**Background**

Builders of belt-driven feeders and indexing tables need a closed AC servo motor that arrives with its timing pulley fitted. A separate 200 V class amplifier feeds the motor and reads its encoder. We make small electric motors and will build 6,000 of these a year, as a middle-priced product.

**Goals**

- 1 kW at 2,000 rpm: 4.78 N m continuously, in still air at 40 °C, with the winding below 120 °C.
- 14.3 N m peak, available up to 2,000 rpm.
- From rest to 2,000 rpm within 30 ms with no belt on.
- Bearing life of 15,000 h at 2,000 rpm under 980 N of belt pull and 392 N along the shaft together.
- The encoder can be replaced while the motor stays on its machine.

**Constraints**

- Machine face: 110 H7 bore right through, four M8 bolts on a 145 mm circle, 130 mm square pad.
- Belt: T5, up to 40 mm wide, its middle 32.5 mm ahead of the mounting face, moving 120 mm per turn.
- Amplifier: 5 A continuous and 15 A peak. It needs 2,500 lines with index and commutation signals over RS-422, and a contact that opens when the winding overheats.
- Cables end in MIL-DTL-5015 plugs: size 18 with four contacts, size 20 with 17.
- Room: 290 mm behind the mounting face, closed by a guard that comes off for service, and 80 mm ahead; 75 mm from the shaft axis to each side and below, 120 mm above, without the cable plugs.
- Mass up to 15 kg.
- IP65 with the cables plugged in.
- The axis is level, so no holding brake is needed.
- Our shop hobs gears but has no hob for belt teeth. Motors are assembled by hand, one at a time.

The designer's answer:

**What the loads ask for**

The belt pulls 980 N at 32.5 mm ahead of the face. At peak torque its teeth carry 14.3 N m / 19.1 mm = 750 N. Heat and speed of response size the active parts; the belt pull sizes the shaft and front bearing.

**1. A long, slim rotor**

Torque grows with D²L, inertia with D⁴L. I take a rotor 72 mm across and 90 mm long. Its inertia is about 17 kg cm²: 11 in the core and the shaft inside it, 4 in the magnets, 2 in the rest. Peak torque brings it to 2,000 rpm in 0.0017 × 209 / 14.3 = 25 ms. A rotor of 87 x 62 mm would give the same torque and save 28 mm of length, but needs about 36 ms and misses the target.

**2. Neodymium magnets, staggered**

Ferrite has about a third of the remanence. With the same rotor size and winding it would draw about 15 A for rated torque, against the amplifier's 5 A. So sixteen N35SH magnets, 4 mm thick, sit on a 63 mm core under glass tape, with a 1 mm air gap.

Twelve slots and eight poles cog every 15 degrees. The two magnet rows therefore stand 7.5 degrees apart. The rear half of the core is the same sheet turned over, so one die makes both halves.

**3. One coil on each tooth**

A distributed winding has end turns that span a pole and cross each other. Tooth coils stand only 8.8 mm past the core and can be needle-wound in place. Each has 29 turns of 1.12 mm wire; four in series make a phase.

- Drag of iron loss and friction: 61 W / 209 = 0.29 N m.
- Rated current, hot: (4.78 + 0.29) / 0.97 = 5.2 A, or 5.3 A/mm².
- Peak current, hot: (14.3 + 0.29) / 0.97 = 15 A.
- Copper loss: 3 × 5.2² × 0.61 ohm = 49 W.

I estimate 110 W of loss in all, a frame near 84 °C and a winding near 105 °C. A fan would eat the spare length behind the motor and drag dust over the fins, so the housing cools by its surface alone.

**4. An extruded housing between iron end shields**

Along 184 mm, one degree of die-casting draft would cost 3.2 mm a side. Extruded 6063 has none, and its fins and screw columns come free with the section. It is sawn, bored from both ends and tapped.

The stator is shrunk in with 0.08 mm of interference. Aluminium outgrows steel by 116 × 11e-6 × 60 = 0.08 mm when 60 K warmer, so the fit lets go. The core is therefore bonded as well, and keyed by a dog screw.

Both end shields are sand-cast iron. An aluminium seat would open by 0.03 mm round the 52 mm bearing when hot; iron stays with it.

**5. A double-row front bearing**

The bearing centres are 175 mm apart and the belt runs 48 mm ahead of the front one, which carries 980 × 223.5 / 175.2 = 1,250 N. I add 100 N for rotor weight and magnetic pull.

- Single-row 6205, C 14 kN: (14,000 / 1,350)³ million turns is 9,300 h, before any thrust.
- Double-row 3205, C 22 kN: with thrust the load is 1,350 + 0.78 × 392 = 1,656 N, which gives 19,500 h. Forward thrust adds to the wave spring's 129 N; the load is then 1,756 N and the life 16,400 h.

The 3205 is fixed both ways, by a retainer, a shaft shoulder and a circlip. The rear 6204 slides against a wave spring as the housing grows.

The 3205 bears only about 2 minutes of tilt. The 117 H7/js7 registers can each sit 0.026 mm off, so opposite errors give 0.052 / 175, or 1 minute. The rest is left for shaft bending and squareness, still to be worked out. Heat opens each register by 117 × 12e-6 × 60 = 0.084 mm more; if the shields then slip, the tilt can reach 2.7 minutes.

**6. The shaft**

C45, ground on its seats. The belt stresses it most at the grinding relief behind the front bearing, 24.4 mm across. There the rear bearing's 270 N acts on a lever of 166 mm: 270 × 166 / 1,430 mm³ = 31 MPa. Even four times that in a sharp groove, 124 MPa, is half of what C45 endures in rotating bending, about 250. The key carries 14.3 N m / 11 mm = 1,300 N on 2.5 x 26 mm, or 20 MPa.

**7. Belt teeth from a gear hob**

24 teeth of 5 mm pitch give 120 mm per turn. A module 1.5 gear hob of 25 degrees, set for 0.6 mm of backlash on 24 teeth, cuts grooves 2.1 mm deep and 3.3 mm wide, close to the T5 form; the tips are rounded to 0.6 mm. The toothed width is 41 mm for a 40 mm belt. Stamped guides are held by rolling the pulley's rims over them. A threaded clamp plate draws the pulley against the shaft's shoulder.

**8. A closed encoder on a spring**

An open disc and reading head would put every length between the front bearing and the encoder into an optical gap. A closed unit on its own bearings avoids that. Its hollow shaft sits on the shaft's stub, and a 0.3 mm spring plate stops its case turning while giving 1.5 mm either way. It stands on a plate of its own under a separate cover, so it can be reached from behind.

**9. Leads that plug in**

- Three phase leads are soldered to the power receptacle on the bench. Their plug passes a 22 mm hole in the housing and goes into a socket on the ring board that joins the coils.
- Earth has its own screw and toothed washer on bare metal.
- The encoder leads are folded, so the cover can stand 60 mm off while they are plugged in.
- Three thermal switches in series, opening at 130 °C, lie on one coil of each phase and have their own plug.

**10. Keeping water out**

Four O-rings close the body joints, three flat gaskets lie under the power box and receptacles, and a 25 x 40 x 7 lip seal runs on the shaft. Resin fills the retainer's screw holes in the front face.

**Making, at 6,000 a year**

- Extruded, sawn and bored: housing.
- Sand-cast and turned: front flange, rear bracket.
- Die-cast: encoder plate, encoder cover, power box. Draft is needed; the box needs no machining.
- Stamped: both laminations, bearing retainer, belt guides.
- Turned: shaft, balance rings, clamp plate, pulley blank.
- Moulded: end insulators. Laser-cut and creased: slot liners. Die-cut: box gasket, labels. Etched: the ring board.
- Bought: bearings, seals, magnets, encoder, receptacles, connectors, thermal switches, small hardware.

**Assembly**

1. Bond the stator sheets, fit insulators and liners, wind, add the thermal switches and ring board, impregnate.
2. Fit the dog screw, warm the housing to 120 °C and lower the stator in from the front.
3. Screw down the earth lug, mount box and receptacle, and push the power plug home through the open rear.
4. Build and balance the rotor, and press on the rear bearing. Press the rotor into the front bearing, already held in the flange; fit circlip and seal.
5. Guide the rotor into the stator and screw on the flange.
6. Fit the rear bracket, drawing the thermal leads through, then the encoder plate.
7. Fit and plug in the encoder, turn the rotor until the commutation signals match, and lock the centre screw.
8. Close the cover; fit key, pulley, clamp plate and labels.

To replace the encoder, take off the cover's three screws and repeat step 7.

**Check against the brief**

- Rated torque and current: missed, 5.2 A against 5 A. The coils need about 31 turns of thinner wire, for 4.9 A. Winding temperature: about 105 °C, to be tested.
- Peak torque at 2,000 rpm: not shown. It takes all of the amplifier's 15 A, with none left for saturation. With 31 turns it would take about 14.1 A and 162 V between lines.
- Run-up: met by calculation, 25 ms against 30.
- Bearing life: to be tested. By calculation it is 16,400 h at worst, but only with the bearings in line. Hot aluminium loosens the registers; the body screws must then hold the shields in place. Their grip has to be worked out, and dowels added if it falls short. So has the guessed 100 N: 52 N more brings the life down to 15,000 h.
- Machine face, belt position and travel per turn: met. 110 h7 pilot, four 9 mm holes on 145 mm, 130 mm flange; 32.5 mm ahead; 120 mm.
- Encoder signals, overheat contact and cable plugs: met. 2,500 lines, index and commutation by RS-422; normally closed switches; size 18 with four pins, size 20 with 17.
- Room: met. 261.5 of 290 mm behind, 68.5 of 80 ahead, 66 of 75 to the sides and below, 108 of 120 above.
- Mass: about 13 kg, estimated; to be weighed.
- IP65: to be tested. It holds only with both plugs on.
- Encoder replaced in place: met with the rear guard off, since the cover has to stand about 60 mm back. The new encoder must be realigned.
- Cost: not costed.

Trade-offs I accept:

- At 3,000 rpm the back e.m.f. is 1.05 / √3 × 314 = 190 V, so hardly any torque is left there.
- The hobbed flanks are involute, not straight; belt wear has to be tested.
- Only 0.9 mm of metal closes the pulley's rear hub over the keyway.

design.py (build123d, millimetres) builds the pieces and their assembly, and ends with product, the parts list, where each made piece names the folder of its shop programs. Its other words: bodies: what moves as one, the first standing still; joins: how the copies of a body hold; joints: a tree, each at 0 in the pose drawn; flexible: thin and springy; cables: drawn only; order: each copy with the way it comes from, and how far; show: about six seconds of the product at work; stands: false if it is held, hung or bolted down; mounted: what a wall, door or bench holds; set: formed after fitting; in_place: wound, tied or threaded where it sits; carries: the load of its use; yearly: how many are made in a year; spec: the ratings, loads, sizes and flows of such a product; drives: what moves each axis; tools: tool points with their payload; tolerances: datums, sizes and fits that matter, by piece. Part 1 of 3:

FILE: design.py
"""AC servo motor, 130 mm frame, 1 kW at 2,000 rpm, with a timing pulley.

Pieces are drawn with z along the shaft, rising toward the rear, and y up. A station is a distance behind the mounting face.
"""
from math import acos, cos, degrees, hypot, pi, radians, sin, tan

from build123d import *


# ---- Frame and stations
FRAME = 130
HALF = FRAME / 2
AXIS_H = 66
HOUSING_Z, HOUSING_L = 14, 184
BRACKET_Z = HOUSING_Z + HOUSING_L
PLATE_Z, PLATE_T = 212, 10
COVER_Z, COVER_L = PLATE_Z + PLATE_T, 39.5
TIE_R, TIE_ANGLE = 65.5, 31.5  # the four body screws at each end
TIE_SCREW_L, TIE_THREAD = 20, 16
LEAD_IN, EDGE_BREAK = 0.5, 0.3
STOCK, SKIM = 2, 0.5  # machining stock on sand castings and on die castings
SAND_DRAFT, DIE_DRAFT = 1.5, 1  # degrees
COARSE = {3: 0.5, 4: 0.7, 5: 0.8, 10: 1.5}  # ISO 261 pitches
CLEAR = {3: 3.4, 4: 4.5, 5: 5.5}  # ISO 273 clearance holes
SPIGOT_PLAY = 0.06  # on the diameter, off each spigot of the encoder plate
CORD, GROOVE_W, GROOVE_DEPTH = 1.5, 2.15, 1.15  # O-rings, squeezed by 23%
REGISTER_D, REGISTER_L = 117, 7.5  # the housing's two end bores; the end shields sit in them H7/js7, which keeps the bearings in line
REAR_PILOT_D = 110  # centres the encoder plate and the cover

# ---- Front flange
FLANGE_T, CORNER_D, CORNER_ROUND, CAST_ROUND = 12, 168, 3, 1.2
PILOT_D, PILOT_H, PILOT_LAND = 109.98, 5.5, 2.5  # the pilot of the common 130 mm servo flange, 110 h7
MOUNT_PCD, MOUNT_D = 145, 9  # its bolt circle, for four M8
SPOT_D, SPOT_DEPTH = 17, 1.5  # seats for the bolts' washers
BOSS_D, RECESS = 50, 1.5
TIE_BORE_D, TIE_BORE_DEPTH = 10, 6.5
SEAL_D, SEAL_W, SEAL_Z, SEAL_GRIP = 40, 7, -6, 0.2  # DIN 3760 lip seal 25 x 40 x 7
# The retainer screws leave room for 52 mm, so the front bearing has two rows: 36,000 h under the rated belt pull, 19,500 h with the rated thrust as well
FRONT_BEARING, FRONT_BEARING_Z = (25, 52, 20.6), 5.5  # 3205
REAR_BEARING, REAR_BEARING_Z = (20, 47, 14), 184  # 6204
BALL, RACE = 0.3, 0.32  # ball diameter and ring sections, as parts of a bearing's D - d
SEAT_PLAY = 0.01  # bearing bores are H7
FLANGE_BACK, FLANGE_GROOVE = 20.3, 16  # the spigot's end and its O-ring
FLANGE_HUB_END = FRONT_BEARING_Z + FRONT_BEARING[2] - 0.2  # the bearing stands proud for its retainer
FLANGE_HUB_D, FLANGE_FLOOR, THROAT_D = 76, 3.5, 43
SEAL_STOP_D, SEAL_STOP_END = 37, 2.5
RIM_BORE, RIBS, RIB_W, RIB_H, CAST_FILLET = 106, 6, 5, 8, 3  # inside both end shields
RETAINER_R, RETAINER_ANGLE, FILLER_D, FILLER_T = 32, 90, 10.5, 1
RETAINER_SCREW_Z, RETAINER_SCREW_L = 2, 30
RETAINER_D, RETAINER_BORE, RETAINER_T = 76, 45, 6

# ---- Housing
BARREL_D, COLUMN_R, COLUMN_FLANK, COLUMN_BLEND = 124, 7, 35, 3
FIN_T, FIN_PITCH, FIN_ROUND, FIN_BLEND = 2.2, 6.5, 0.5, 0.8
BAND_W, PAD_W = 13.4, 44.4
CORNER_FINS = [(-26, FIN_T, HALF), (-32.5, FIN_T, 63), (-40, 4.2, 60)]  # offset, thickness, reach; on all four sides
SIDE_FINS = [(k * FIN_PITCH, FIN_T, HALF) for k in (-3, -2, 2, 3, 4)] + [(0, BAND_W, HALF)]  # far side and underside
EXTRUDED_BORE, STATOR_SEAT_D, STATOR_SEAT_FROM, STATOR_SEAT_END = 114, 116, 40, 99
SEAT_RELIEF = 0.1  # holds the retaining compound
POWER_Z = 171
LEAD_HOLE_D, LEAD_HOLE_Z, BOX_THREAD = 22, 170, 6  # the power plug passes this hole
# Five flat-bottomed seats in the top pad are plugged for painting, and stay bare metal: one for the earth lug and four for the power box's feet
EARTH_Z, EARTH_SEAT_D, EARTH_SEAT_DEPTH = 186.5, 9, 0.5
FOOT_SEAT_D, FOOT_SEAT_DEPTH = 5.1, 1
LEAD_SLEEVE = (19, LEAD_HOLE_D - 0.1, 8.5)  # bore, outside and length

# ---- Rear bracket, from the housing's end
NECK_D, NECK_END_D, BRACKET_L = 128, 125.4, 13.5
EAR_R, EAR_T, EAR_SPOT = 10, 6, 0.5
BRACKET_SPIGOT, BRACKET_GROOVE = 6.5, -4.15
BRACKET_FLOOR, BRACKET_SEAT, BRACKET_PARTING = 1.5, 8.5, 2  # the web's two faces, and where the flask splits
BRACKET_HUB_D, BRACKET_HUB_Z, SPRING_GAP, SHAFT_HOLE_D = 62, -15.5, 2, 30
PLATE_SCREW_R, GROMMET_X, GROMMET_D, GROMMET_BORE = 44, -42, 10, 3.2  # the thermal socket passes the hole before the slit grommet goes in
SPRING_D, SPRING_WALL, SPRING_T, SPRING_WAVES, SPRING_BITE = 46.4, 3.8, 0.46, 4, 0.15

# ---- Encoder plate and cover
PLATE_WEB_Z, PLATE_WEB_T = BRACKET_Z + BRACKET_SEAT - PLATE_Z, 4
PLATE_PAD_Z, PLATE_PAD_D, PLATE_CHANNEL = 1, 9, (56.3, 62, 3)  # the cored channel in the rim: radii and floor
PLATE_SPIGOT, PLATE_BORE, PLATE_HOLE_D, GROMMET_WAY_D = 6, 103, 30, 14
PLATE_GROOVES = (-4.15, 12)
COVER_RIM, COVER_D, COVER_ROUND = 4, 117.4, 1.2
COVER_BORE, COVER_END, COVER_MOUTH = 108.8, 3, 6.5
COVER_SCREW_R, COVER_SCREW_ANGLE = 59, 30
COVER_SCREW_Z, COVER_WELL_D = 12, 7.5
LUG_TIP, LUG_ROOT = 10, 26
COVER_RIB_PITCH, COVER_RIB_T, COVER_RIB_D, COVER_RIB_BACK, RIB_ROOT = 13, 2.6, 126, 3.5, 0.7
UPRIGHT_RIBS, LEVEL_RIBS, BOTTOM_RIBS = (-3, -2, 2, 3), (-2, -1, 0, 1), (-2, -1, 1, 2)  # in pitches
TURRET_W, TURRET_TOP, TURRET_ROUND = 38.4, 75, 2
TURRET_Z = COVER_L - TURRET_W / 2
TURRET_WAY, TURRET_BOSS_D, TURRET_THREAD = (34.6, 31.8), 6, 8
RIM_POCKET = (14.5, 57.6, 4.6, 6)  # two pockets core the rim under the turret: x, y, diameter and depth

# ---- Power box and receptacles
BOX_FOOT, BOX_TOP, BOX_H, BOX_BAND, BOX_ROUND = (39, 50), 37, 19.2, 2.5, 2
BOX_WALL, BOX_HOLE_D, BOX_POST_W, BOX_PIN_D = 3, 26, 6.6, 3.5
GASKET_T, GASKET_GAP = 1, 0.8  # free and squeezed
FOOT_D, FOOT_AT = 4.8, (13.5, 19.5)  # four unpainted feet locate the box, earth it and set its gasket's squeeze
GASKET_WINDOW, LUG_T, LUG_REACH, LUG_ANGLE = (17, 42, 2), 0.8, 9, 45
BOX_Y = HALF + GASKET_GAP
POWER_Y, SIGNAL_Y = BOX_Y + BOX_H + GASKET_GAP, TURRET_TOP + GASKET_GAP
# MS3102 (MIL-DTL-5015) box receptacles, threaded 1 1/8-18 and 1 1/4-18 UNEF: flange, gasket, screw spacing, thread, its pitch, plain length, bore, rear barrel
POWER_SHELL = dict(flange=35, gasket=36, holes=27, thread=28.6, pitch=1.41, plain=1, bore=24.5, barrel=25.4)
SIGNAL_SHELL = dict(flange=38, gasket=38, holes=29.4, thread=31.75, pitch=1.41, plain=4.5, bore=28, barrel=28.6)
SHELL_FLANGE_T, SHELL_H = 3.2, 22.2
SHELL_BACK, INSERT_FACE, CUP_L = 8, 6.5, 4.5
POWER_PIN_D, POWER_PIN_TIP, SIGNAL_PIN_D, SIGNAL_PIN_TIP = 2.4, 19.2, 1.6, 16  # size 12 and size 16 contacts
WIDE_WASHER, LOCK_WASHER, TOOTHED_WASHER = (3.2, 9, 0.8), (4.3, 9, 0.5), (4.3, 8, 0.5)  # ISO 7093 M3, DIN 137 M4 and DIN 6797 A 4.3
LABEL, LABEL_ROUND, LABEL_Z, STICKER_D, STICKER_Z, FOIL_T = (31, 49), 1, 65, 13, 26, 0.2

# ---- Stator: 12 slots, star-connected
CORE_Z, CORE_L, SHEET_T = 48, 90, 0.5
CORE_END, SHEETS = CORE_Z + CORE_L, round(CORE_L / SHEET_T)
STATOR_D, STATOR_BORE = STATOR_SEAT_D + 0.08, 74  # shrunk in
# A hot housing lets go of that fit, so the core is also bonded, and keyed by a dog screw under the rating label.
# That screw goes in first and stands ahead of the seat: the notch runs onto it while the core is still loose in the register
NOTCH_W, NOTCH_FLOOR, NOTCH_ROUND = 3.8, 55.5, 0.3
DOG_SCREW_L, DOG_D, DOG_L, DOG_SUNK = 8, 3.5, 2.75, 1  # ISO 4028 M5
DOG_Z = HOUSING_Z + STATOR_SEAT_FROM - 1
SLOTS, TOOTH_W, TOOTH_FROM, TOOTH_TO = 12, 10, 40, 51
SLOT_MOUTH, SHOE_TIP, SLOT_ROUND = 3, 38.3, 1
STACK_PIN_R, STACK_PIN_D = 54, 3
LINER_T, LINER_LIP, LINER_PROUD = 0.25, 3, 2.5
INSULATOR_D, INSULATOR_BORE, INSULATOR_T, CROWN_H = 111, 74.8, 2.5, 4
OUTER_WALL, INNER_WALL, INNER_WALL_ARC, PEG_L = (2, 20), (1.3, 9), 22, 3  # thickness and height
WIRE_D, WIRE_PITCH, COIL_FROM = 1.12, 1.2, 40.6
COIL_ROWS = (3, 3, 3, 4, 4, 4, 4, 4)  # turns in each row from the bore out, stepped to leave the winding needle 3
TAIL_X, TAIL_Y = COIL_FROM + 4.5 * WIRE_PITCH, 7.5  # the two coil ends
PCB_T, STAR_BORE, STAR_Z = 1.6, 76, CORE_END + OUTER_WALL[1]
TAIL_HOLE_D, STAR_CHORD = 1.6, 26.5  # a chord across the board's bore carries the power socket, and lets the rear bearing pass
POWER_HEADER, POWER_SOCKET = (12.05, 14.8, 13.2, 9, 9), (33.5, -4.9)  # Molex Mega-Fit 2 x 2: width, depth, height, how far its plug goes in and stands out; its place
POWER_PITCH, POWER_ROWS, POWER_PEG, POWER_HOLE_D, POWER_PEG_D = 5.7, (-1.1, -6.6), 6.2, 1.8, 3  # its holes, from its back
POWER_TAB, POWER_CONTACT, POWER_WIPE = 1.3, 2.6, 6  # its square pins, the plug's crimp contacts, and how far they overlap
PHASE_WAYS = (2, 4, 1)  # the ways of U, V and W
# One thermal switch lies on a coil of each phase, wholly on the five outer rows; a sponge pad under the board keeps it pressed there
SWITCH, SWITCH_ANGLES, SWITCH_PAD_L, PAD_BITE = (5.8, 12, 3.4), (150, 180, 210), 8, 0.2
SWITCH_R = COIL_FROM + (len(COIL_ROWS) - COIL_ROWS.count(COIL_ROWS[-1]) / 2) * WIRE_PITCH
SWITCH_Z = CORE_END + CROWN_H + COIL_ROWS[-1] * WIRE_PITCH

# ---- Shaft and rotor
SHAFT_ANGLE = 49
NOSE_Z, NOSE_D, NOSE_FLATS, NOSE_THREAD = -68.5, 20, 17, 18
FLAT_END, FLAT_CUTTER = -60.5, 5  # the flats run out under the clamp plate
NUT_THREAD_D, NUT_PITCH, NUT_THREAD_Z = 22, 1, (-59.5, -52)  # M22 x 1
PULLEY_SEAT_D, SHOULDER_Z, SEAL_LAND_D = 21.99, -8.5, 24.95  # 22 h6
BEARING_GRIP = 0.01  # the journals are k5
BEARING_CLIP = dict(thickness=1.2, groove=23.9, width=1.3, back=3, lug=4.4, eye=2)  # DIN 471 25 x 1.2
RELIEF_W, RELIEF_DEPTH, THREAD_RELIEF = 1.3, 0.3, (2.15, 0.8)
FRONT_SHOULDER_D, COLLAR_D, COLLAR_W, CORE_SEAT_D, REAR_SHOULDER_D = 31, 39, 4, 36, 26
TAIL_D, STUB_D, STUB_Z, STUB_L, STUB_THREAD = 17, 9.99, 212, 8, 11
KEY_W, KEY_L, KEY_Z, KEY_DEPTH, HUB_KEYWAY = 6, 32, -28, 3.5, 13.8  # DIN 6885 A 6 x 6 x 32
CORE_KEYWAY_DEPTH, TAB_DEPTH, CORE_PLAY = 3, 2.5, 0.1
POLES, ROTOR_CORE_D, NIB_W, NIB_H = 8, 63, 3.6, 1
ROTOR_PIN_R, ROTOR_PIN_D = 23, 3
# Against cogging the magnets are crowned, and their two rows stand half a cogging period apart: 0.02 N m is left, peak to peak.
# The nibs stand half of that off the tab, so the same sheet, turned over, makes the rear half of the core
MAGNET_T, MAGNET_ARC, MAGNET_CROWN, SKEW, GLUE_GAP, ROTOR_D = 4, 38, 16, 7.5, 0.05, 72
# Each half of the core may come out 0.5 long or short: its magnets are 1 shorter, and the rear ring is pressed up to wherever the core ends
MAGNET_L, ROW_L = 44, CORE_L / 2
BALANCE_D, BALANCE_T, BALANCE_GRIP, SEAT_SPARE = 62, 5, 0.08, 2  # the rings pass under the magnets; each goes on from its own end

# ---- Pulley for a T5 belt (DIN 7721), and its clamp plate
PULLEY_Z, TEETH, PULLEY_D, TEETH_W = -55, 24, 37.35, 41
PULLEY_L = SHOULDER_Z - PULLEY_Z
HOB_MODULE, HOB_ANGLE, HOB_SHIFT, HOB_BACKLASH = 1.5, 25, 0.3, 0.6  # grooves 2.1 deep and 3.3 wide
TIP_ROUND, ROOT_ROUND = 0.6, 0.3  # the tip radius of DIN 7721, on which the belt's tooth roots bear
PULLEY_BORE, PULLEY_HUB_D = 22.01, 30  # the hub stays a closed ring over the keyway
POCKET_D, POCKET_DEPTH = 27.4, 1.4  # so shallow that a pulley put on backward still stops on the shoulder, 1.1 short of the seal
GUIDE_D, GUIDE_T = 44.5, 1.2
GUIDE_SEAT_D, GUIDE_BORE, LIP_D, LIP_T = 32, 32.06, 33.2, 0.8
FRONT_RIM_PROUD, REAR_RIM_PROUD = 0.3, 0.5  # the metal that is rolled out into each lip
CLAMP_Z, CLAMP_D, CLAMP_T, CLAMP_HOLE_R = -60, 42.5, 3, 16
CLAMP_L = PULLEY_Z + POCKET_DEPTH - CLAMP_Z
CLAMP_HUB_D = 27

# ---- Encoder: a closed unit on its own bearings. It rides on the shaft's stub, and a spring plate keeps it from turning.
# The spring gives 1.5 either way along the shaft, for all the lengths between it and the front bearing, and lets little heat through
ENCODER_D, ENCODER_L, ENCODER_PLAY = 48, 25, 0.06
HUB_D, HUB_BORE, HUB_SEAT, HUB_WELL_D = 14, 10.01, 13, 7.6  # its blind hollow shaft, with the seat of the centre screw
MOUNT_R, MOUNT_ANGLE, PAD_Z = 32, 30, PLATE_Z + PLATE_PAD_Z
FLEXURE_D, FLEXURE_BORE, FLEXURE_T, FLEXURE_TAB = 57, 50, 0.3, 8
RIVET_R, RIVET_D, RIVET_HEAD = 21, 2, (3.6, 0.7)  # two rivets hold the spring plate to the case
ENCODER_Z = PAD_Z + FLEXURE_T
PLUG_PITCH, SIGNAL_WAYS, SIGNAL_SOCKET_Y, SIGNAL_SOCKET_Z = 2, 8, -21, 18  # Molex Milli-Grid, two rows
SIGNAL_HEADER, THERMAL_HEADER, PLUG_GRIP = (18.6, 9.5, 6, 5, 2), (6.85, 17, 5.4, 5, 5), 0.06  # as for the power socket
# The thermal switches have a plug of their own, clipped to the plate: radial and tangential places in the direction CLIP_ANGLE
CLIP_ANGLE, THERMAL_SOCKET, CLIP_SCREW, CLIP_W, CLIP_T, CLIP_BITE = 300, (44, -11.5), (35.3, -4), 7, 1, 0.1

UP = (Align.CENTER, Align.CENTER, Align.MIN)
DOWN = (Align.CENTER, Align.CENTER, Align.MAX)


def polar(r, angle):
    return r * cos(radians(angle)), r * sin(radians(angle))


def slope(height, angle):
    return height * tan(radians(angle))


def section(points, round_at=(), radius=0):
    """Half a turned section from (r, z) points, with the corners in round_at rounded."""
    with BuildSketch(Plane.XZ) as half:
        with BuildLine():
            Polyline(*points, close=True)
        make_face()
        if round_at:
            fillet([v for v in half.vertices() if any(abs(v.X - r) + abs(v.Y - z) < 1e-6 for r, z in round_at)], radius)
    return half.sketch


def o_ring_groove(d, z, way=1, play=SPIGOT_PLAY):
    """The four corners of an O-ring groove that starts at z in a spigot of diameter d, in the order of rising or falling z."""
    r, floor = (d - play) / 2, d / 2 - GROOVE_DEPTH
    return [(r, z), (floor, z), (floor, z + GROOVE_W), (r, z + GROOVE_W)][::way]


def drilled_depth(size, thread):
    """A blind hole's core is drilled two pitches past its thread."""
    return thread + 2 * COARSE[size]


def tapped_hole(size, thread):
    """A blind tapped hole, down from z = 0, ending in the drill's point."""
    core, depth = (size - COARSE[size]) / 2, drilled_depth(size, thread)
    with BuildPart() as hole:
        revolve(section([(0, 0), (size / 2, 0), (size / 2, -thread), (core, -thread), (core, -depth), (0, -depth - slope(core, 31))]), Axis.Z)
    return hole.part


def ring(bore, outside, height):
    with BuildPart() as part:
        with BuildSketch():
            Circle(outside / 2)
            Circle(bore / 2, mode=Mode.SUBTRACT)
        extrude(amount=height)
    return part.part


def columns(radius):
    """The four corner columns, each round its body screw, with one square and one slanted flank."""
    x, y = polar(TIE_R, TIE_ANGLE)
    tip = Vector(x, y) + Vector(polar(radius, -COLUMN_FLANK))
    foot = tip + Vector(polar(12, -COLUMN_FLANK - 90))
    with BuildSketch() as one:
        with BuildLine():
            RadiusArc(tip, (x, y + radius), -radius)
            Polyline((x, y + radius), (x - 14, y + radius), foot, tip)
        make_face()
    with BuildSketch() as four:
        with PolarLocations(0, 4):
            add(one.sketch)
    return four.sketch


def shield_ribs(inner, outer, floor, way):
    """Radial ribs that stand on an end shield's floor."""
    top = RIB_W / 2 - slope(RIB_H, 3)
    with BuildPart() as one:
        with BuildSketch(Plane.YZ.offset(inner)):
            Polygon(*[(-RIB_W / 2, floor), (RIB_W / 2, floor), (top, floor + way * RIB_H), (-top, floor + way * RIB_H)][::way], align=None)
        extrude(amount=outer - inner)
    with BuildPart() as ribs:
        with PolarLocations(0, RIBS, 180 / RIBS):
            add(one.part)
    return ribs.part


# ======== The body

def flange_casting():
    """The front flange as cast. It parts on the stock of the mounting face."""
    front, floor, seat, back = -PILOT_H - STOCK, RECESS - PILOT_H, HOUSING_Z + STOCK, FLANGE_BACK + STOCK
    land, boss, bore, hub = PILOT_D / 2 - PILOT_LAND, BOSS_D / 2, SEAL_STOP_D / 2 - STOCK, FLANGE_HUB_END + STOCK
    pocket = [(FLANGE_HUB_D / 2, back), (FLANGE_HUB_D / 2 + 1, FLANGE_FLOOR), (RIM_BORE / 2 - 1, FLANGE_FLOOR), (RIM_BORE / 2, back)]
    with BuildPart() as casting:
        with BuildSketch(Plane.XY.offset(-STOCK)) as plate:
            Rectangle(FRAME, FRAME)
            Circle(CORNER_D / 2, mode=Mode.INTERSECT)
            fillet(plate.vertices(), CORNER_ROUND)
        extrude(amount=FLANGE_T + STOCK, taper=1)
        fillet(casting.faces().sort_by(Axis.Z)[-1].edges(), CAST_ROUND)
        # Pilot and seal boss, with the shallow recess between them
        revolve(section([(0, -STOCK), (PILOT_D / 2 + STOCK + 0.5, -STOCK), (PILOT_D / 2 + STOCK + 0.3, front), (land + 1, front), (land, -PILOT_H), (land - RECESS, floor),
                         (boss + RECESS, floor), (boss, -PILOT_H), (boss - 1, front), (0, front)]), Axis.Z)
        # Raised seat for the housing, with a pad under each column, and the spigot
        with Locations((0, 0, FLANGE_T)):
            Cone(BARREL_D / 2, BARREL_D / 2 - 0.2, seat - FLANGE_T, align=UP)
            with PolarLocations(TIE_R, 4, TIE_ANGLE):
                Cone(COLUMN_R, COLUMN_R - 0.2, seat - FLANGE_T, align=UP)
        with Locations((0, 0, seat)):
            Cone(REGISTER_D / 2 + STOCK, REGISTER_D / 2 + STOCK - 0.2, back - seat, align=UP)
        # Ribbed pocket, hub and stepped bore
        revolve(section(pocket, pocket[1:3], CAST_FILLET), Axis.Z, mode=Mode.SUBTRACT)
        with Locations((0, 0, back)):
            Cone(FLANGE_HUB_D / 2, FLANGE_HUB_D / 2 - 0.3, hub - back, align=UP)
        add(shield_ribs(FLANGE_HUB_D / 2 - 1, RIM_BORE / 2 + 1, FLANGE_FLOOR, 1))
        revolve(section([(0, front), (bore, front), (bore - 0.3, -STOCK), (bore, FRONT_BEARING_Z + STOCK), (FRONT_BEARING[1] / 2 - STOCK - 0.6, FRONT_BEARING_Z + STOCK),
                         (FRONT_BEARING[1] / 2 - STOCK, hub), (0, hub)]), Axis.Z, mode=Mode.SUBTRACT)
    return casting.part


def make_front_flange():
    seal, seat, spigot = SEAL_D / 2, (FRONT_BEARING[1] + SEAT_PLAY) / 2, REGISTER_D / 2
    with BuildPart() as flange:
        add(flange_casting())
        # Turned: pilot, mounting face, housing seat, spigot, bearing seat and seal seat
        revolve(section([(seal + LEAD_IN, -PILOT_H), (PILOT_D / 2 - LEAD_IN, -PILOT_H), (PILOT_D / 2, LEAD_IN - PILOT_H), (PILOT_D / 2, 0), (FRAME, 0), (FRAME, HOUSING_Z),
                         (spigot, HOUSING_Z), *o_ring_groove(REGISTER_D, FLANGE_GROOVE, play=0), (spigot, FLANGE_BACK - 1), (spigot - LEAD_IN, FLANGE_BACK),
                         (FLANGE_HUB_D / 2 + 5, FLANGE_BACK), (FLANGE_HUB_D / 2 + 5, FLANGE_HUB_END), (seat + LEAD_IN, FLANGE_HUB_END), (seat, FLANGE_HUB_END - LEAD_IN),
                         (seat, FRONT_BEARING_Z), (THROAT_D / 2, FRONT_BEARING_Z), (THROAT_D / 2, SEAL_STOP_END), (SEAL_STOP_D / 2, SEAL_STOP_END),
                         (SEAL_STOP_D / 2, SEAL_Z + SEAL_W), (seal, SEAL_Z + SEAL_W), (seal, LEAD_IN - PILOT_H)]), Axis.Z, mode=Mode.INTERSECT)
        with PolarLocations(MOUNT_PCD / 2, 4, 45):
            Hole(MOUNT_D / 2)
            Cone(MOUNT_D / 2 + LEAD_IN, MOUNT_D / 2, LEAD_IN, align=UP, mode=Mode.SUBTRACT)
            with Locations((0, 0, FLANGE_T - SPOT_DEPTH)):
                Cylinder(SPOT_D / 2, FLANGE_T, align=UP, mode=Mode.SUBTRACT)
        with PolarLocations(TIE_R, 4, TIE_ANGLE):
            Hole(CLEAR[5] / 2)
            Cylinder(TIE_BORE_D / 2, TIE_BORE_DEPTH, align=UP, mode=Mode.SUBTRACT)
            Cone(TIE_BORE_D / 2 + EDGE_BREAK, TIE_BORE_D / 2, EDGE_BREAK, align=UP, mode=Mode.SUBTRACT)
        with Locations((0, 0, RETAINER_SCREW_Z)), PolarLocations(RETAINER_R, 3, RETAINER_ANGLE):
            Hole(CLEAR[5] / 2)
            Cylinder(FILLER_D / 2, RETAINER_SCREW_Z + PILOT_H, align=DOWN, mode=Mode.SUBTRACT)
    return flange.part


def on_barrel(sketch):
    return [v for v in sketch.vertices() if abs(hypot(v.X, v.Y) - BARREL_D / 2) < 1e-4]


def housing_profile():
    """The extruded section: finned on all four sides, with a flat pad on top."""
    with BuildSketch() as profile:
        Circle(BARREL_D / 2)
        add(columns(COLUMN_R))
        square_flank = polar(TIE_R, TIE_ANGLE)[1] + COLUMN_R
        fillet([v for v in on_barrel(profile) if abs(min(abs(v.X), abs(v.Y)) - square_flank) < 1e-6], COLUMN_BLEND)
        blended = [v.center() for v in on_barrel(profile)]
        for side in (0, 90, 180, 270):
            for offset, thickness, reach in CORNER_FINS + ([(0, PAD_W, HALF)] if side == 90 else SIDE_FINS):
                with Locations(Rot(0, 0, side) * Pos(0, offset)):
                    Rectangle(reach, thickness, align=(Align.MIN, Align.CENTER))
        tips = [v for v in profile.vertices() if any(abs(max(abs(v.X), abs(v.Y)) - reach) < 1e-6 for _, _, reach in CORNER_FINS)]
        fillet(tips, FIN_ROUND)
        fillet([v for v in on_barrel(profile) if v.center() not in blended], FIN_BLEND)
        Circle(EXTRUDED_BORE / 2, mode=Mode.SUBTRACT)
    return profile.sketch


def square_holes(shell):
    half = shell["holes"] / 2
    return [(-half, -half), (half, -half), (half, half), (-half, half)]


def foot_places():
    return [(side * FOOT_AT[0], end * FOOT_AT[1]) for side, end in ((-1, -1), (1, -1), (1, 1), (-1, 1))]


def top_face(y, z):
    """A level face at height y, centred on z; its own y points forward."""
    return Plane((0, y, z), x_dir=(1, 0, 0), z_dir=(0, 1, 0))


def make_housing():
    register, seat, shoulder = REGISTER_D / 2, STATOR_SEAT_D / 2, CORE_END - HOUSING_Z
    with BuildPart() as housing:
        extrude(housing_profile(), HOUSING_L)
        # Front register, stator seat and its relief, down to the stator's shoulder; rear register
        revolve(section([(0, 0), (register + LEAD_IN, 0), (register, 1), (register, STATOR_SEAT_FROM), (seat, STATOR_SEAT_FROM + 1), (seat, STATOR_SEAT_END),
                         (seat + SEAT_RELIEF, STATOR_SEAT_END), (seat + SEAT_RELIEF, shoulder), (0, shoulder)]), Axis.Z, mode=Mode.SUBTRACT)
        revolve(section([(0, HOUSING_L), (register + LEAD_IN, HOUSING_L), (register, HOUSING_L - 1), (register, HOUSING_L - REGISTER_L), (0, HOUSING_L - REGISTER_L)]),
                Axis.Z, mode=Mode.SUBTRACT)
        for x, y in (polar(TIE_R, TIE_ANGLE + 90 * k) for k in range(4)):
            with Locations(Location((x, y, 0), (180, 0, 0)), (x, y, HOUSING_L)):
                add(tapped_hole(5, TIE_THREAD), mode=Mode.SUBTRACT)
        # Under the power box: lead hole, four box screws, the seats of its feet, and the earth screw with its seat
        with Locations(top_face(HALF, LEAD_HOLE_Z - HOUSING_Z)):
            Cylinder(LEAD_HOLE_D / 2, 12, align=DOWN, mode=Mode.SUBTRACT)
            Cone(LEAD_HOLE_D / 2, LEAD_HOLE_D / 2 + LEAD_IN, LEAD_IN, align=DOWN, mode=Mode.SUBTRACT)
        with Locations(top_face(HALF, POWER_Z - HOUSING_Z)):
            with Locations(*square_holes(POWER_SHELL)):
                add(tapped_hole(3, BOX_THREAD), mode=Mode.SUBTRACT)
            with Locations(*foot_places()):
                Cylinder(FOOT_SEAT_D / 2, FOOT_SEAT_DEPTH, align=DOWN, mode=Mode.SUBTRACT)
        with Locations(top_face(HALF, EARTH_Z - HOUSING_Z)):
            Cylinder(4 / 2, 12, align=DOWN, mode=Mode.SUBTRACT)
            Cylinder(EARTH_SEAT_D / 2, EARTH_SEAT_DEPTH, align=DOWN, mode=Mode.SUBTRACT)
        # Under the rating label: the dog screw
        with Locations(top_face(HALF, DOG_Z - HOUSING_Z)):
            Cylinder(5 / 2, 12, align=DOWN, mode=Mode.SUBTRACT)
    return housing.part


BRACKET_BORE_END = REAR_BEARING_Z + REAR_BEARING[2] + SPRING_GAP - BRACKET_Z


def bracket_casting():
    """The rear bracket as cast. It parts through its web."""
    back, rim, hub, parting = BRACKET_L + STOCK, -BRACKET_SPIGOT - STOCK, BRACKET_HUB_Z - STOCK, BRACKET_PARTING
    taper = (NECK_D - NECK_END_D) / 2 / (BRACKET_L - parting)
    spigot, recess, bore, hole = REGISTER_D / 2 + STOCK, REAR_PILOT_D / 2 - STOCK, REAR_BEARING[1] / 2 - STOCK, SHAFT_HOLE_D / 2 - STOCK
    floor = [(RIM_BORE / 2 - 1, BRACKET_FLOOR), (BRACKET_HUB_D / 2 + 1, BRACKET_FLOOR)]
    with BuildPart() as casting:
        with BuildSketch(Plane.XY.offset(parting)) as ears:
            add(columns(EAR_R))
        extrude(amount=EAR_T + EAR_SPOT - parting, taper=SAND_DRAFT)
        fillet(casting.edges().group_by(Axis.Z)[-1], CAST_ROUND)
        with BuildSketch(Plane.XY.offset(parting)) as pad, Locations((0, HALF)):
            Rectangle(PAD_W, 8, align=(Align.CENTER, Align.MAX))
        extrude(amount=EAR_T - parting, taper=SAND_DRAFT)
        for outline in (ears, pad):
            extrude(outline.sketch, -STOCK - parting, taper=SAND_DRAFT)
        revolve(section([(NECK_D / 2 - 0.15, -STOCK), (NECK_D / 2, parting), (NECK_END_D / 2 - taper * STOCK, back), (recess, back), (recess - 0.3, BRACKET_SEAT + STOCK),
                         (hole, BRACKET_SEAT + STOCK), (hole - 0.4, parting), (hole - 0.3, BRACKET_BORE_END - STOCK), (bore - 0.6, BRACKET_BORE_END - STOCK), (bore, hub),
                         (BRACKET_HUB_D / 2, hub), *floor[::-1], (RIM_BORE / 2, rim), (spigot, rim), (spigot + 0.2, -STOCK)], floor, CAST_FILLET), Axis.Z)
        add(shield_ribs(BRACKET_HUB_D / 2 - 1, RIM_BORE / 2 + 1, BRACKET_FLOOR, -1))
    return casting.part


def make_rear_bracket():
    spigot, seat, recess = REGISTER_D / 2, (REAR_BEARING[1] + SEAT_PLAY) / 2, REAR_PILOT_D / 2
    with BuildPart() as bracket:
        add(bracket_casting())
        # Turned: hub, spigot, joint face, the recess for the encoder plate and the bearing seat
        revolve(section([(seat + LEAD_IN, BRACKET_HUB_Z), (PLATE_SCREW_R, BRACKET_HUB_Z), (PLATE_SCREW_R, -BRACKET_SPIGOT), (spigot - LEAD_IN, -BRACKET_SPIGOT),
                         (spigot, 1 - BRACKET_SPIGOT), *o_ring_groove(REGISTER_D, BRACKET_GROOVE, play=0), (spigot, 0), (FRAME, 0), (FRAME, BRACKET_L),
                         (recess + LEAD_IN, BRACKET_L), (recess, BRACKET_L - 1), (recess, BRACKET_SEAT), (SHAFT_HOLE_D / 2, BRACKET_SEAT), (SHAFT_HOLE_D / 2, BRACKET_BORE_END),
                         (seat, BRACKET_BORE_END), (seat, BRACKET_HUB_Z + LEAD_IN)]), Axis.Z, mode=Mode.INTERSECT)
        with Locations((0, 0, EAR_T)), PolarLocations(TIE_R, 4, TIE_ANGLE):
            Hole(CLEAR[5] / 2)
            Cylinder(TIE_BORE_D / 2, BRACKET_L, align=UP, mode=Mode.SUBTRACT)
        with PolarLocations(PLATE_SCREW_R, 3):
            Hole(4 / 2)
        with Locations((GROMMET_X, 0)):
            Hole(GROMMET_D / 2)
    return bracket.part


def by_clip(radial, tangential):
    """A place beside the thermal socket's clip, as x and y."""
    return tuple(Vector(radial, tangential).rotate(Axis.Z, CLIP_ANGLE))[:2]


def small_pads():
    """Where the encoder's spring plate and the socket clip are screwed down."""
    return [polar(MOUNT_R, MOUNT_ANGLE), polar(MOUNT_R, MOUNT_ANGLE + 180), by_clip(*CLIP_SCREW)]


def plate_casting():
    """The encoder plate as die-cast. It parts on the stock of the rim's front face."""
    spigot, web, end, face = REAR_PILOT_D / 2 + SKIM, PLATE_WEB_Z + PLATE_WEB_T, PLATE_T + PLATE_SPIGOT + SKIM, PLATE_T + SKIM
    hole, (inner, outer, floor) = PLATE_HOLE_D / 2 - SKIM, PLATE_CHANNEL
    hollows = [(outer - 0.5, floor), (inner + 0.5, floor), (PLATE_BORE / 2 - 0.7, web)]
    with BuildPart() as casting:
        revolve(section([(hole, PLATE_WEB_Z - SKIM), (spigot - 0.2, PLATE_WEB_Z - SKIM), (spigot, -SKIM), (HALF + SKIM + 0.3, -SKIM), (HALF + SKIM, face), (outer, face), *hollows[:2],
                         (inner, face), (spigot, face), (spigot - 0.2, end), (PLATE_BORE / 2, end), hollows[2], (hole - 0.3, web)], hollows, 1), Axis.Z)
        # Bosses in the channel for the cover screws, and pads on the web for the plate screws, the encoder and the clip
        with Locations((0, 0, floor - 1)), PolarLocations(COVER_SCREW_R, 3, COVER_SCREW_ANGLE):
            Cone(PLATE_PAD_D / 2, PLATE_PAD_D / 2 - 0.4, face - floor + 1, align=UP)
        with Locations((0, 0, web)):
            with PolarLocations(PLATE_SCREW_R, 3):
                Cone(PLATE_PAD_D / 2 + 0.3, PLATE_PAD_D / 2, PLATE_PAD_Z - web, align=UP)
            with Locations(*small_pads()):
                Cone(PLATE_PAD_D / 2 + 0.3, PLATE_PAD_D / 2, PLATE_PAD_Z + SKIM - web, align=UP)
    return casting.part


def make_encoder_plate():
    spigot, end = (REAR_PILOT_D - SPIGOT_PLAY) / 2, PLATE_T + PLATE_SPIGOT
    with BuildPart() as plate:
        add(plate_casting())
        # Turned: both spigots, the rim and the shaft hole
        revolve(section([(PLATE_HOLE_D / 2, PLATE_WEB_Z), (spigot - LEAD_IN, PLATE_WEB_Z), (spigot, PLATE_WEB_Z + LEAD_IN), *o_ring_groove(REAR_PILOT_D, PLATE_GROOVES[0]), (spigot, 0),
                         (HALF - LEAD_IN, 0), (HALF, LEAD_IN), (HALF, PLATE_T - LEAD_IN), (HALF - LEAD_IN, PLATE_T),
                         (spigot, PLATE_T), *o_ring_groove(REAR_PILOT_D, PLATE_GROOVES[1]), (spigot, end - 1), (spigot - LEAD_IN, end), (PLATE_HOLE_D / 2, end)]), Axis.Z, mode=Mode.INTERSECT)
        with PolarLocations(PLATE_SCREW_R, 3):
            Hole(CLEAR[4] / 2)
        with Locations((0, 0, PLATE_PAD_Z)), Locations(*small_pads()):
            Cylinder(PLATE_PAD_D / 2 + 0.5, 2 * SKIM, align=UP, mode=Mode.SUBTRACT)
            Hole(3 / 2)
        with PolarLocations(COVER_SCREW_R, 3, COVER_SCREW_ANGLE):
            Hole(4 / 2)
        with Locations((GROMMET_X, 0)):
            Hole(GROMMET_WAY_D / 2)
    return plate.part


def cover_skin(stock=0):
    """The cover's outside as one solid: rim, drum, ribs, screw lugs and the turret for the receptacle. It parts behind the rim."""
    length = COVER_L - COVER_RIM
    lean = slope(length, DIE_DRAFT)
    with BuildPart() as rib:
        with BuildSketch(Plane.XY.offset(COVER_RIM)):
            Rectangle(FRAME + 10, COVER_RIB_T, align=(Align.MIN, Align.CENTER))
        extrude(amount=length, taper=DIE_DRAFT * 0.7)
    with BuildPart() as ribs:
        for turn, steps in ((90, UPRIGHT_RIBS), (0, LEVEL_RIBS), (180, [-k for k in LEVEL_RIBS]), (270, BOTTOM_RIBS)):
            with Locations(*[Rot(0, 0, turn) * Pos(0, k * COVER_RIB_PITCH) for k in steps]):
                add(rib.part)
        revolve(section([(COVER_D / 2 - 2, COVER_RIM), (COVER_RIB_D / 2, COVER_RIM), (COVER_RIB_D / 2 - lean, COVER_L - COVER_RIB_BACK),
                         (COVER_D / 2 - 2, COVER_L - COVER_ROUND - 0.2)]), Axis.Z, mode=Mode.INTERSECT)
    with BuildPart() as lug:
        with BuildSketch(Plane.XY.offset(COVER_RIM)) as outline:
            Polygon((COVER_BORE / 2 - 2, -LUG_ROOT / 2), (HALF - 0.3, -LUG_TIP / 2), (HALF - 0.3, LUG_TIP / 2), (COVER_BORE / 2 - 2, LUG_ROOT / 2), align=None)
            fillet(outline.vertices().group_by(Axis.X)[-1], 1.5)
        extrude(amount=length, taper=DIE_DRAFT * 0.6)
    with BuildPart() as turret:
        back, side = TURRET_W / 2 - slope(length, DIE_DRAFT * 0.6), TURRET_W / 2
        with BuildSketch(Plane.XZ.offset(-TURRET_TOP - stock)) as outline:
            Polygon((-side, COVER_L - TURRET_W), (side, COVER_L - TURRET_W), (side, COVER_RIM), (back, COVER_L), (-back, COVER_L), (-side, COVER_RIM), align=None)
            fillet([v for v in outline.vertices() if abs(v.Y - COVER_RIM) > 1], TURRET_ROUND)
        extrude(amount=TURRET_TOP + stock - COVER_BORE / 2 + 5)
    with BuildPart() as skin:
        corner = (COVER_D / 2 - lean, COVER_L)
        revolve(section([(0, -stock), (HALF - 0.1, -stock), (HALF, COVER_RIM), (COVER_D / 2, COVER_RIM), corner, (0, COVER_L)], [corner], COVER_ROUND), Axis.Z)
        add(ribs.part)
        with PolarLocations(0, 3, COVER_SCREW_ANGLE):
            add(lug.part)
        drum = (COVER_D - lean) / 2
        fillet([e for e in skin.edges() if e.bounding_box().size.Z > length / 2 and abs(hypot(e.center().X, e.center().Y) - drum) < 0.1], RIB_ROOT)
        add(turret.part)
    return skin.part


def cover_room(stock=0):
    """The hollows that the core leaves in the cover."""
    corner = (COVER_BORE / 2 - slope(COVER_L - COVER_END, 1.6 * DIE_DRAFT), COVER_L - COVER_END)
    with BuildPart() as room:
        revolve(section([(0, -stock), (COVER_BORE / 2, -stock), corner, (0, COVER_L - COVER_END)], [corner], 1), Axis.Z)
        x, y, d, depth = RIM_POCKET
        with Locations((-x, y, -stock), (x, y, -stock)):
            Cone(d / 2, d / 2 - 0.4, depth + stock, align=UP)
    return room.part


def cover_wells():
    """The three cored wells in which the cover screws' heads lie."""
    depth = COVER_L - COVER_SCREW_Z
    with BuildPart() as wells:
        with Locations((0, 0, COVER_SCREW_Z)), PolarLocations(COVER_SCREW_R, 3, COVER_SCREW_ANGLE):
            Cone(COVER_WELL_D / 2, COVER_WELL_D / 2 + slope(depth, DIE_DRAFT), depth, align=UP)
    return wells.part


def turret_way():
    """The way from the receptacle into the cover, between four screw bosses, which a slide forms."""
    with BuildPart() as way_in:
        with BuildSketch(top_face(TURRET_TOP + 1, TURRET_Z)) as outline:
            Rectangle(*TURRET_WAY)
            with Locations(*square_holes(SIGNAL_SHELL)):
                Circle(TURRET_BOSS_D / 2, mode=Mode.SUBTRACT)
            fillet(outline.vertices(), 0.8)
        extrude(amount=-28, taper=0.7 * DIE_DRAFT)
    return way_in.part


def make_encoder_cover():
    mouth = REAR_PILOT_D / 2
    with BuildPart() as cover:
        add(cover_skin())
        add([cover_room(), cover_wells(), turret_way()], mode=Mode.SUBTRACT)
        revolve(section([(0, 0), (mouth + LEAD_IN, 0), (mouth, 1), (mouth, COVER_MOUTH), (0, COVER_MOUTH)]), Axis.Z, mode=Mode.SUBTRACT)
        with PolarLocations(COVER_SCREW_R, 3, COVER_SCREW_ANGLE):
            Hole(CLEAR[4] / 2)
        with Locations(top_face(TURRET_TOP, TURRET_Z)), Locations(*square_holes(SIGNAL_SHELL)):
            add(tapped_hole(3, TURRET_THREAD), mode=Mode.SUBTRACT)
    return cover.part


def box_skin():
    """The power box's outside, standing on z = 0: a tapered body under a nearly upright band."""
    with BuildPart() as skin:
        with BuildSketch():
            RectangleRounded(*BOX_FOOT, BOX_ROUND)
        with BuildSketch(Plane.XY.offset(BOX_H - BOX_BAND)):
            RectangleRounded(BOX_TOP, BOX_TOP, BOX_ROUND)
        loft(ruled=True)
        extrude(skin.faces().sort_by(Axis.Z)[-1], BOX_BAND, taper=3 * DIE_DRAFT)
    return skin.part


def box_room():
    """All that the core leaves open in the box: the hollow between four posts, and the five holes in the top."""
    ceiling = BOX_H - BOX_WALL
    with BuildPart() as room:
        with BuildSketch():
            RectangleRounded(BOX_FOOT[0] - 2 * BOX_WALL, BOX_FOOT[1] - 2 * BOX_WALL, 1)
        with BuildSketch(Plane.XY.offset(ceiling)):
            RectangleRounded(BOX_TOP - 2 * BOX_WALL, BOX_TOP - 2 * BOX_WALL, 1)
        loft(ruled=True)
        # Each post fills its corner
        with BuildSketch(), Locations(*[(x * 1.5, y * 1.5) for x, y in square_holes(POWER_SHELL)]):
            RectangleRounded(POWER_SHELL["holes"] / 2 + BOX_POST_W, POWER_SHELL["holes"] / 2 + BOX_POST_W, BOX_POST_W / 2)
        extrude(amount=ceiling, taper=-2.4 * DIE_DRAFT, mode=Mode.SUBTRACT)
        fillet(room.faces().sort_by(Axis.Z)[-1].edges(), 0.7)
        with Locations((0, 0, ceiling)):
            Cone(BOX_HOLE_D / 2 + 0.3, BOX_HOLE_D / 2, BOX_WALL, align=UP)
        with Locations(*square_holes(POWER_SHELL)):
            Cone(BOX_PIN_D / 2 + slope(BOX_H, 1.5 * DIE_DRAFT), BOX_PIN_D / 2, BOX_H, align=UP)
    return room.part


def box_feet():
    height = GASKET_GAP + FOOT_SEAT_DEPTH
    with BuildPart() as feet:
        with Locations(*foot_places()):
            Cone(FOOT_D / 2 - slope(height, 5 * DIE_DRAFT), FOOT_D / 2, height, align=DOWN)
    return feet.part


def make_power_box():
    with BuildPart() as box:
        add([box_skin(), box_feet()])
        add(box_room(), mode=Mode.SUBTRACT)
    return box.part


def make_box_gasket():
    with BuildPart() as gasket:
        with BuildSketch():
            RectangleRounded(*BOX_FOOT, BOX_ROUND)
            RectangleRounded(*GASKET_WINDOW, mode=Mode.SUBTRACT)
            Circle(BOX_HOLE_D / 2, mode=Mode.SUBTRACT)
            with Locations(*foot_places()):
                Circle(FOOT_SEAT_D / 2, mode=Mode.SUBTRACT)
            with Locations(*square_holes(POWER_SHELL)):
                Circle(CLEAR[3] / 2, mode=Mode.SUBTRACT)
        extrude(amount=GASKET_T)
    return gasket.part


def make_rating_label():
    with BuildPart() as label:
        with BuildSketch():
            RectangleRounded(*LABEL, LABEL_ROUND)
        extrude(amount=FOIL_T)
    return label.part


def make_test_sticker():
    with BuildPart() as sticker:
        Cylinder(STICKER_D / 2, FOIL_T, align=UP)
    return sticker.part


def make_bearing_retainer():
    with BuildPart() as retainer:
        add(ring(RETAINER_BORE, RETAINER_D, RETAINER_T))
        with PolarLocations(RETAINER_R, 3, RETAINER_ANGLE):
            Hole(5 / 2)
    return retainer.part


# ======== The stator

def slot_corners():
    """One slot about the x axis, from the tip of one tooth shoe round to the tip of the next."""
    flank = [tuple(Vector(x, TOOTH_W / 2).rotate(Axis.Z, -180 / SLOTS))[:2] for x in (TOOTH_FROM, TOOTH_TO)]
    side = [(SHOE_TIP, -SLOT_MOUTH / 2), *flank]
    return side + [(TOOTH_TO / cos(pi / SLOTS), 0)] + [(x, -y) for x, y in reversed(side)]


def stator_slots():
    corners = slot_corners()
    with BuildSketch() as one:
        with BuildLine():
            FilletPolyline(*corners, radius=SLOT_ROUND)
            Polyline(corners[-1], (STATOR_BORE / 2 - 2, SLOT_MOUTH / 2), (STATOR_BORE / 2 - 2, -SLOT_MOUTH / 2), corners[0])
        make_face()
    with BuildSketch() as slots:
        with PolarLocations(0, SLOTS, 180 / SLOTS):
            add(one.sketch)
    return slots.sketch


def make_stator_lamination():
    with BuildPart() as sheet:
        with BuildSketch():
            Circle(STATOR_D / 2)
            Circle(STATOR_BORE / 2, mode=Mode.SUBTRACT)
            add(stator_slots(), mode=Mode.SUBTRACT)
            with PolarLocations(STACK_PIN_R, 3):
                Circle(STACK_PIN_D / 2, mode=Mode.SUBTRACT)
            with Locations((0, NOTCH_FLOOR)):
                RectangleRounded(NOTCH_W, NOTCH_W, NOTCH_ROUND, align=(Align.CENTER, Align.MIN), mode=Mode.SUBTRACT)
        extrude(amount=SHEET_T)
    return sheet.part


def liner_corners():
    """The slot's corners, with a short lip under each shoe."""
    tip, root, *rest = slot_corners()[:-1]
    lip = Vector(root) + (Vector(tip) - Vector(root)).normalized() * LINER_LIP
    return [(lip.X, lip.Y), root, *rest, (lip.X, -lip.Y)]


def make_slot_liner():
    with BuildPart() as liner:
        with BuildSketch():
            with BuildLine():
                FilletPolyline(*liner_corners(), radius=SLOT_ROUND)
                offset(amount=LINER_T, side=Side.LEFT)
            make_face()
        extrude(amount=CORE_L + 2 * LINER_PROUD)
    return liner.part

def make_end_insulator():
    outside, bore = INSULATOR_D / 2, INSULATOR_BORE / 2

    def wall(inner, thickness, height):
        lean = slope(height, 0.7)
        return section([(inner, INSULATOR_T), (inner + thickness, INSULATOR_T), (inner + thickness - lean, height), (inner + lean, height)])

    with BuildPart() as tooth:
        # The wall that keeps the coil off the rotor, and the crown that the wire bends over
        revolve(wall(bore, *INNER_WALL).rotate(Axis.Z, -INNER_WALL_ARC / 2), Axis.Z, INNER_WALL_ARC)
        with BuildSketch(Plane.YZ) as ends:
            reach, high = (bore + 1) * sin(radians(INNER_WALL_ARC / 2)), INNER_WALL[1]
            Polygon((-reach + 0.3, 0), (reach - 0.3, 0), (reach - 1, high), (1 - reach, high), align=None)
        extrude(amount=outside, mode=Mode.INTERSECT)
        with BuildSketch(Plane.YZ.offset(COIL_FROM + 0.2)) as crown:
            with Locations((0, INSULATOR_T)):
                Rectangle(TOOTH_W - 0.2, CROWN_H - INSULATOR_T, align=(Align.CENTER, Align.MIN))
            fillet(crown.vertices().group_by(Axis.Y)[-1], 1.3)
        extrude(amount=len(COIL_ROWS) * WIRE_PITCH - 1)
    with BuildPart() as insulator:
        with BuildSketch():
            Circle(outside)
            Circle(bore, mode=Mode.SUBTRACT)
            add(stator_slots(), mode=Mode.SUBTRACT)
        extrude(amount=INSULATOR_T)
        revolve(wall(outside - OUTER_WALL[0], *OUTER_WALL), Axis.Z)
        with PolarLocations(0, SLOTS):
            add(tooth.part)
        with PolarLocations(STACK_PIN_R, 3):
            Cone(STACK_PIN_D / 2 - 0.2, STACK_PIN_D / 2 - 0.1, PEG_L, rotation=(0, 0, 90), align=DOWN)
    return insulator.part


def coil_row(turns):
    """Turns of wire that lie on one another, as one band"""
    build, inside = turns * WIRE_PITCH, (TOOTH_W + 2 * LINER_T, CORE_L + 2 * CROWN_H)
    with BuildPart() as row:
        with BuildSketch(Plane.YZ):
            RectangleRounded(inside[0] + 2 * build, inside[1] + 2 * build, build + 1.5)
        extrude(amount=WIRE_PITCH)
        chamfer([e for face in row.faces().filter_by(Axis.X) for e in face.edges()], 0.35)
        with BuildSketch(Plane.YZ):
            RectangleRounded(*inside, 1.5)
        extrude(amount=WIRE_PITCH, mode=Mode.SUBTRACT)
    return row.part


def make_coil():
    """Twenty-nine turns round one tooth, with both ends standing up toward the connection board."""
    with BuildPart() as coil:
        for k, turns in enumerate(COIL_ROWS):
            with Locations((COIL_FROM + k * WIRE_PITCH, 0, CORE_L / 2)):
                add(coil_row(turns))
        # Each end leans on the side of its hole in the board
        with Locations(*[(TAIL_X, side * (TAIL_Y - (TAIL_HOLE_D - WIRE_D) / 2 + 0.01), CORE_L) for side in (-1, 1)]):
            Cylinder(WIRE_D / 2, OUTER_WALL[1] + PCB_T + 1, align=UP)
    return coil.part


def power_socket_holes():
    """The power socket's four pins, in the order of their numbers."""
    x, y = POWER_SOCKET
    return [(x + side * POWER_PITCH / 2, y + row) for row in POWER_ROWS for side in (-1, 1)]


def star_bore():
    with BuildSketch() as bore:
        Circle(STAR_BORE / 2)
        with Locations((STAR_CHORD, 0)):
            Rectangle(STAR_BORE, STAR_BORE, align=(Align.MIN, Align.CENTER), mode=Mode.SUBTRACT)
        fillet([v for v in bore.vertices() if abs(v.X - STAR_CHORD) < 1e-6], 3)
    return bore.sketch


def make_connection_board():
    with BuildPart() as board:
        with BuildSketch():
            Circle(INSULATOR_D / 2)
            add(star_bore(), mode=Mode.SUBTRACT)
        extrude(amount=PCB_T)
        with PolarLocations(TAIL_X, SLOTS), Locations((0, -TAIL_Y), (0, TAIL_Y)):
            Hole(TAIL_HOLE_D / 2)
        with Locations(*power_socket_holes()):
            Hole(POWER_HOLE_D / 2)
        with Locations((POWER_SOCKET[0], POWER_SOCKET[1] + POWER_PEG)):
            Hole(POWER_PEG_D / 2)
    return board.part


# ======== The rotor

COLLAR_Z = CORE_Z - COLLAR_W
CORE_SEAT_END = CORE_END + BALANCE_T + SEAT_SPARE
SHAFT_END = STUB_Z + STUB_L
# The shaft's steps from the nose back: diameter, and the station at which each ends
SHAFT_STEPS = [(NOSE_D, NUT_THREAD_Z[0]), (NUT_THREAD_D, NUT_THREAD_Z[1]), (PULLEY_SEAT_D, SHOULDER_Z), (SEAL_LAND_D, FRONT_BEARING_Z - BEARING_CLIP["width"]),
               (FRONT_BEARING[0] + BEARING_GRIP, FRONT_BEARING_Z + FRONT_BEARING[2]), (FRONT_SHOULDER_D, COLLAR_Z - BALANCE_T - SEAT_SPARE), (CORE_SEAT_D, COLLAR_Z),
               (COLLAR_D, CORE_Z), (CORE_SEAT_D, CORE_SEAT_END), (REAR_SHOULDER_D, REAR_BEARING_Z), (REAR_BEARING[0] + BEARING_GRIP, REAR_BEARING_Z + REAR_BEARING[2] + 1),
               (TAIL_D, STUB_Z), (STUB_D, SHAFT_END)]
# Its grooves: floor diameter, first station and width
SHAFT_GROOVES = [(NUT_THREAD_D - 2 * THREAD_RELIEF[1], NUT_THREAD_Z[1], THREAD_RELIEF[0]),
                 (BEARING_CLIP["groove"], FRONT_BEARING_Z - BEARING_CLIP["width"], BEARING_CLIP["width"]),
                 *[(round(d) - 2 * RELIEF_DEPTH, z, RELIEF_W) for d, z in ((PULLEY_SEAT_D, SHOULDER_Z - RELIEF_W), (FRONT_BEARING[0], FRONT_BEARING_Z + FRONT_BEARING[2] - RELIEF_W),
                                                                           (CORE_SEAT_D, COLLAR_Z - RELIEF_W), (CORE_SEAT_D, CORE_Z), (REAR_BEARING[0], REAR_BEARING_Z), (STUB_D, STUB_Z))]]
CORE_KEYWAY_Z = (CORE_Z - KEY_W / 2, CORE_SEAT_END + KEY_W / 2)


def shaft_outline(stock=lambda step: 0):
    """(r, z) along the shaft, with a lead-in on every step, and with what stock each step is given for grinding."""
    points, z = [], NOSE_Z
    for k, (d, end) in enumerate(SHAFT_STEPS):
        r, lead = d / 2 + stock(k), LEAD_IN + stock(k)
        rises = k == 0 or d - SHAFT_STEPS[k - 1][0] > 1
        falls = k == len(SHAFT_STEPS) - 1 or d - SHAFT_STEPS[k + 1][0] > 1
        # Where two steps differ by their fit alone, the change lies in a groove
        points += [(r - lead, z), (r, z + lead)] if rises else [(r, z + 1)] if abs(d - SHAFT_STEPS[k - 1][0]) < 1 else [(r, z)]
        points += [(r, end - lead), (r - lead, end)] if falls else [(r, end)]
        z = end
    return points


def make_shaft():
    with BuildPart() as shaft:
        revolve(section([(0, NOSE_Z), *shaft_outline(), (0, SHAFT_END)]), Axis.Z)
        for floor, z, width in SHAFT_GROOVES:
            with Locations((0, 0, z)):
                add(ring(floor, COLLAR_D + 1, width), mode=Mode.SUBTRACT)
        # Spanner flats
        with BuildSketch(Plane.XZ), Locations(*[(side * (NOSE_FLATS + FLAT_CUTTER) / 2, (NOSE_Z + FLAT_END) / 2) for side in (-1, 1)]):
            SlotCenterToCenter(FLAT_END - NOSE_Z, FLAT_CUTTER, rotation=90)
        extrude(amount=NOSE_D / 2, both=True, mode=Mode.SUBTRACT)
        # Keyways for the pulley's key and for the tabs of the rotor core
        with BuildSketch(top_face(NUT_THREAD_D / 2 - KEY_DEPTH, KEY_Z)):
            SlotOverall(KEY_L, KEY_W, rotation=90)
        extrude(amount=KEY_W, mode=Mode.SUBTRACT)
        with BuildSketch(top_face(CORE_SEAT_D / 2 - CORE_KEYWAY_DEPTH, sum(CORE_KEYWAY_Z) / 2)):
            SlotOverall(CORE_KEYWAY_Z[1] - CORE_KEYWAY_Z[0], KEY_W, rotation=90)
        extrude(amount=KEY_W, mode=Mode.SUBTRACT)
        # Both ends are tapped, behind a centre of 60 degrees
        for place, size, thread in ((Location((0, 0, NOSE_Z), (180, 0, 0)), 10, NOSE_THREAD), (Pos(0, 0, SHAFT_END), 4, STUB_THREAD)):
            with Locations(place):
                add(tapped_hole(size, thread), mode=Mode.SUBTRACT)
                Cone(size / 2, size / 2 + LEAD_IN, slope(LEAD_IN, 60), align=DOWN, mode=Mode.SUBTRACT)
    return shaft.part


def make_rotor_lamination():
    with BuildPart() as sheet:
        with BuildSketch():
            Circle(ROTOR_CORE_D / 2)
            with PolarLocations(ROTOR_CORE_D / 2, POLES, 180 / POLES - SKEW / 2):  # nibs space the magnets
                RectangleRounded(2 * NIB_H, NIB_W, 0.3)
            Circle((CORE_SEAT_D + CORE_PLAY) / 2, mode=Mode.SUBTRACT)
            with Locations((0, CORE_SEAT_D / 2)):  # the tab drives the shaft
                RectangleRounded(KEY_W - CORE_PLAY, 2 * TAB_DEPTH, 0.3)
            with PolarLocations(ROTOR_PIN_R, 2):
                Circle(ROTOR_PIN_D / 2, mode=Mode.SUBTRACT)
        extrude(amount=SHEET_T)
    return sheet.part


def make_magnet():
    outer = ROTOR_CORE_D / 2 + MAGNET_T
    with BuildPart() as magnet:
        with BuildSketch():
            Polygon((0, 0), polar(ROTOR_D, -MAGNET_ARC / 2), polar(ROTOR_D, MAGNET_ARC / 2), align=None)
            with Locations((outer - MAGNET_CROWN, 0)):
                Circle(MAGNET_CROWN, mode=Mode.INTERSECT)
            Circle(ROTOR_CORE_D / 2 + GLUE_GAP, mode=Mode.SUBTRACT)
        extrude(amount=MAGNET_L)
    return magnet.part


def make_magnet_wrap():
    """Glass tape over the magnets' crowns. The resin that fills the hollows under it is left out"""
    return ring(ROTOR_CORE_D + 2 * MAGNET_T, ROTOR_D, CORE_L)


def make_balance_ring():
    with BuildPart() as balance:
        add(ring(CORE_SEAT_D - BALANCE_GRIP, BALANCE_D, BALANCE_T))
        chamfer(balance.edges().filter_by(GeomType.CIRCLE), LEAD_IN)
    return balance.part


def pulley_teeth():
    """The toothed section, with the involute flanks that the hob leaves and rounded tips."""
    pitch_r, angle = HOB_MODULE * TEETH / 2, radians(HOB_ANGLE)
    root, tip = pitch_r - (1.25 - HOB_SHIFT) * HOB_MODULE, PULLEY_D / 2 + 0.3
    space = pi * HOB_MODULE / 2 - 2 * HOB_SHIFT * HOB_MODULE * tan(angle) + HOB_BACKLASH

    def flank(r, side):
        turn = acos(pitch_r * cos(angle) / r)
        return polar(r, side * degrees(space / 2 / pitch_r + tan(turn) - turn - tan(angle) + angle))

    with BuildSketch() as one:
        with BuildLine():
            for side in (-1, 1):
                ThreePointArc(*[flank(r, side) for r in (root, (root + tip) / 2, tip)])
            ThreePointArc(flank(root, -1), (root, 0), flank(root, 1))
            Line(flank(tip, -1), flank(tip, 1))
        make_face()
        fillet(one.vertices().sort_by(Axis.X)[:2], ROOT_ROUND)
    with BuildSketch() as teeth:
        Circle(PULLEY_D / 2)
        with PolarLocations(0, TEETH, 180 / TEETH):
            add(one.sketch, mode=Mode.SUBTRACT)
        fillet([v for v in teeth.vertices() if hypot(v.X, v.Y) > PULLEY_D / 2 - 1e-4 and abs(v.Y) > 1e-4], TIP_ROUND)
    return teeth.sketch


TEETH_Z = (LIP_T + GUIDE_T, LIP_T + GUIDE_T + TEETH_W)
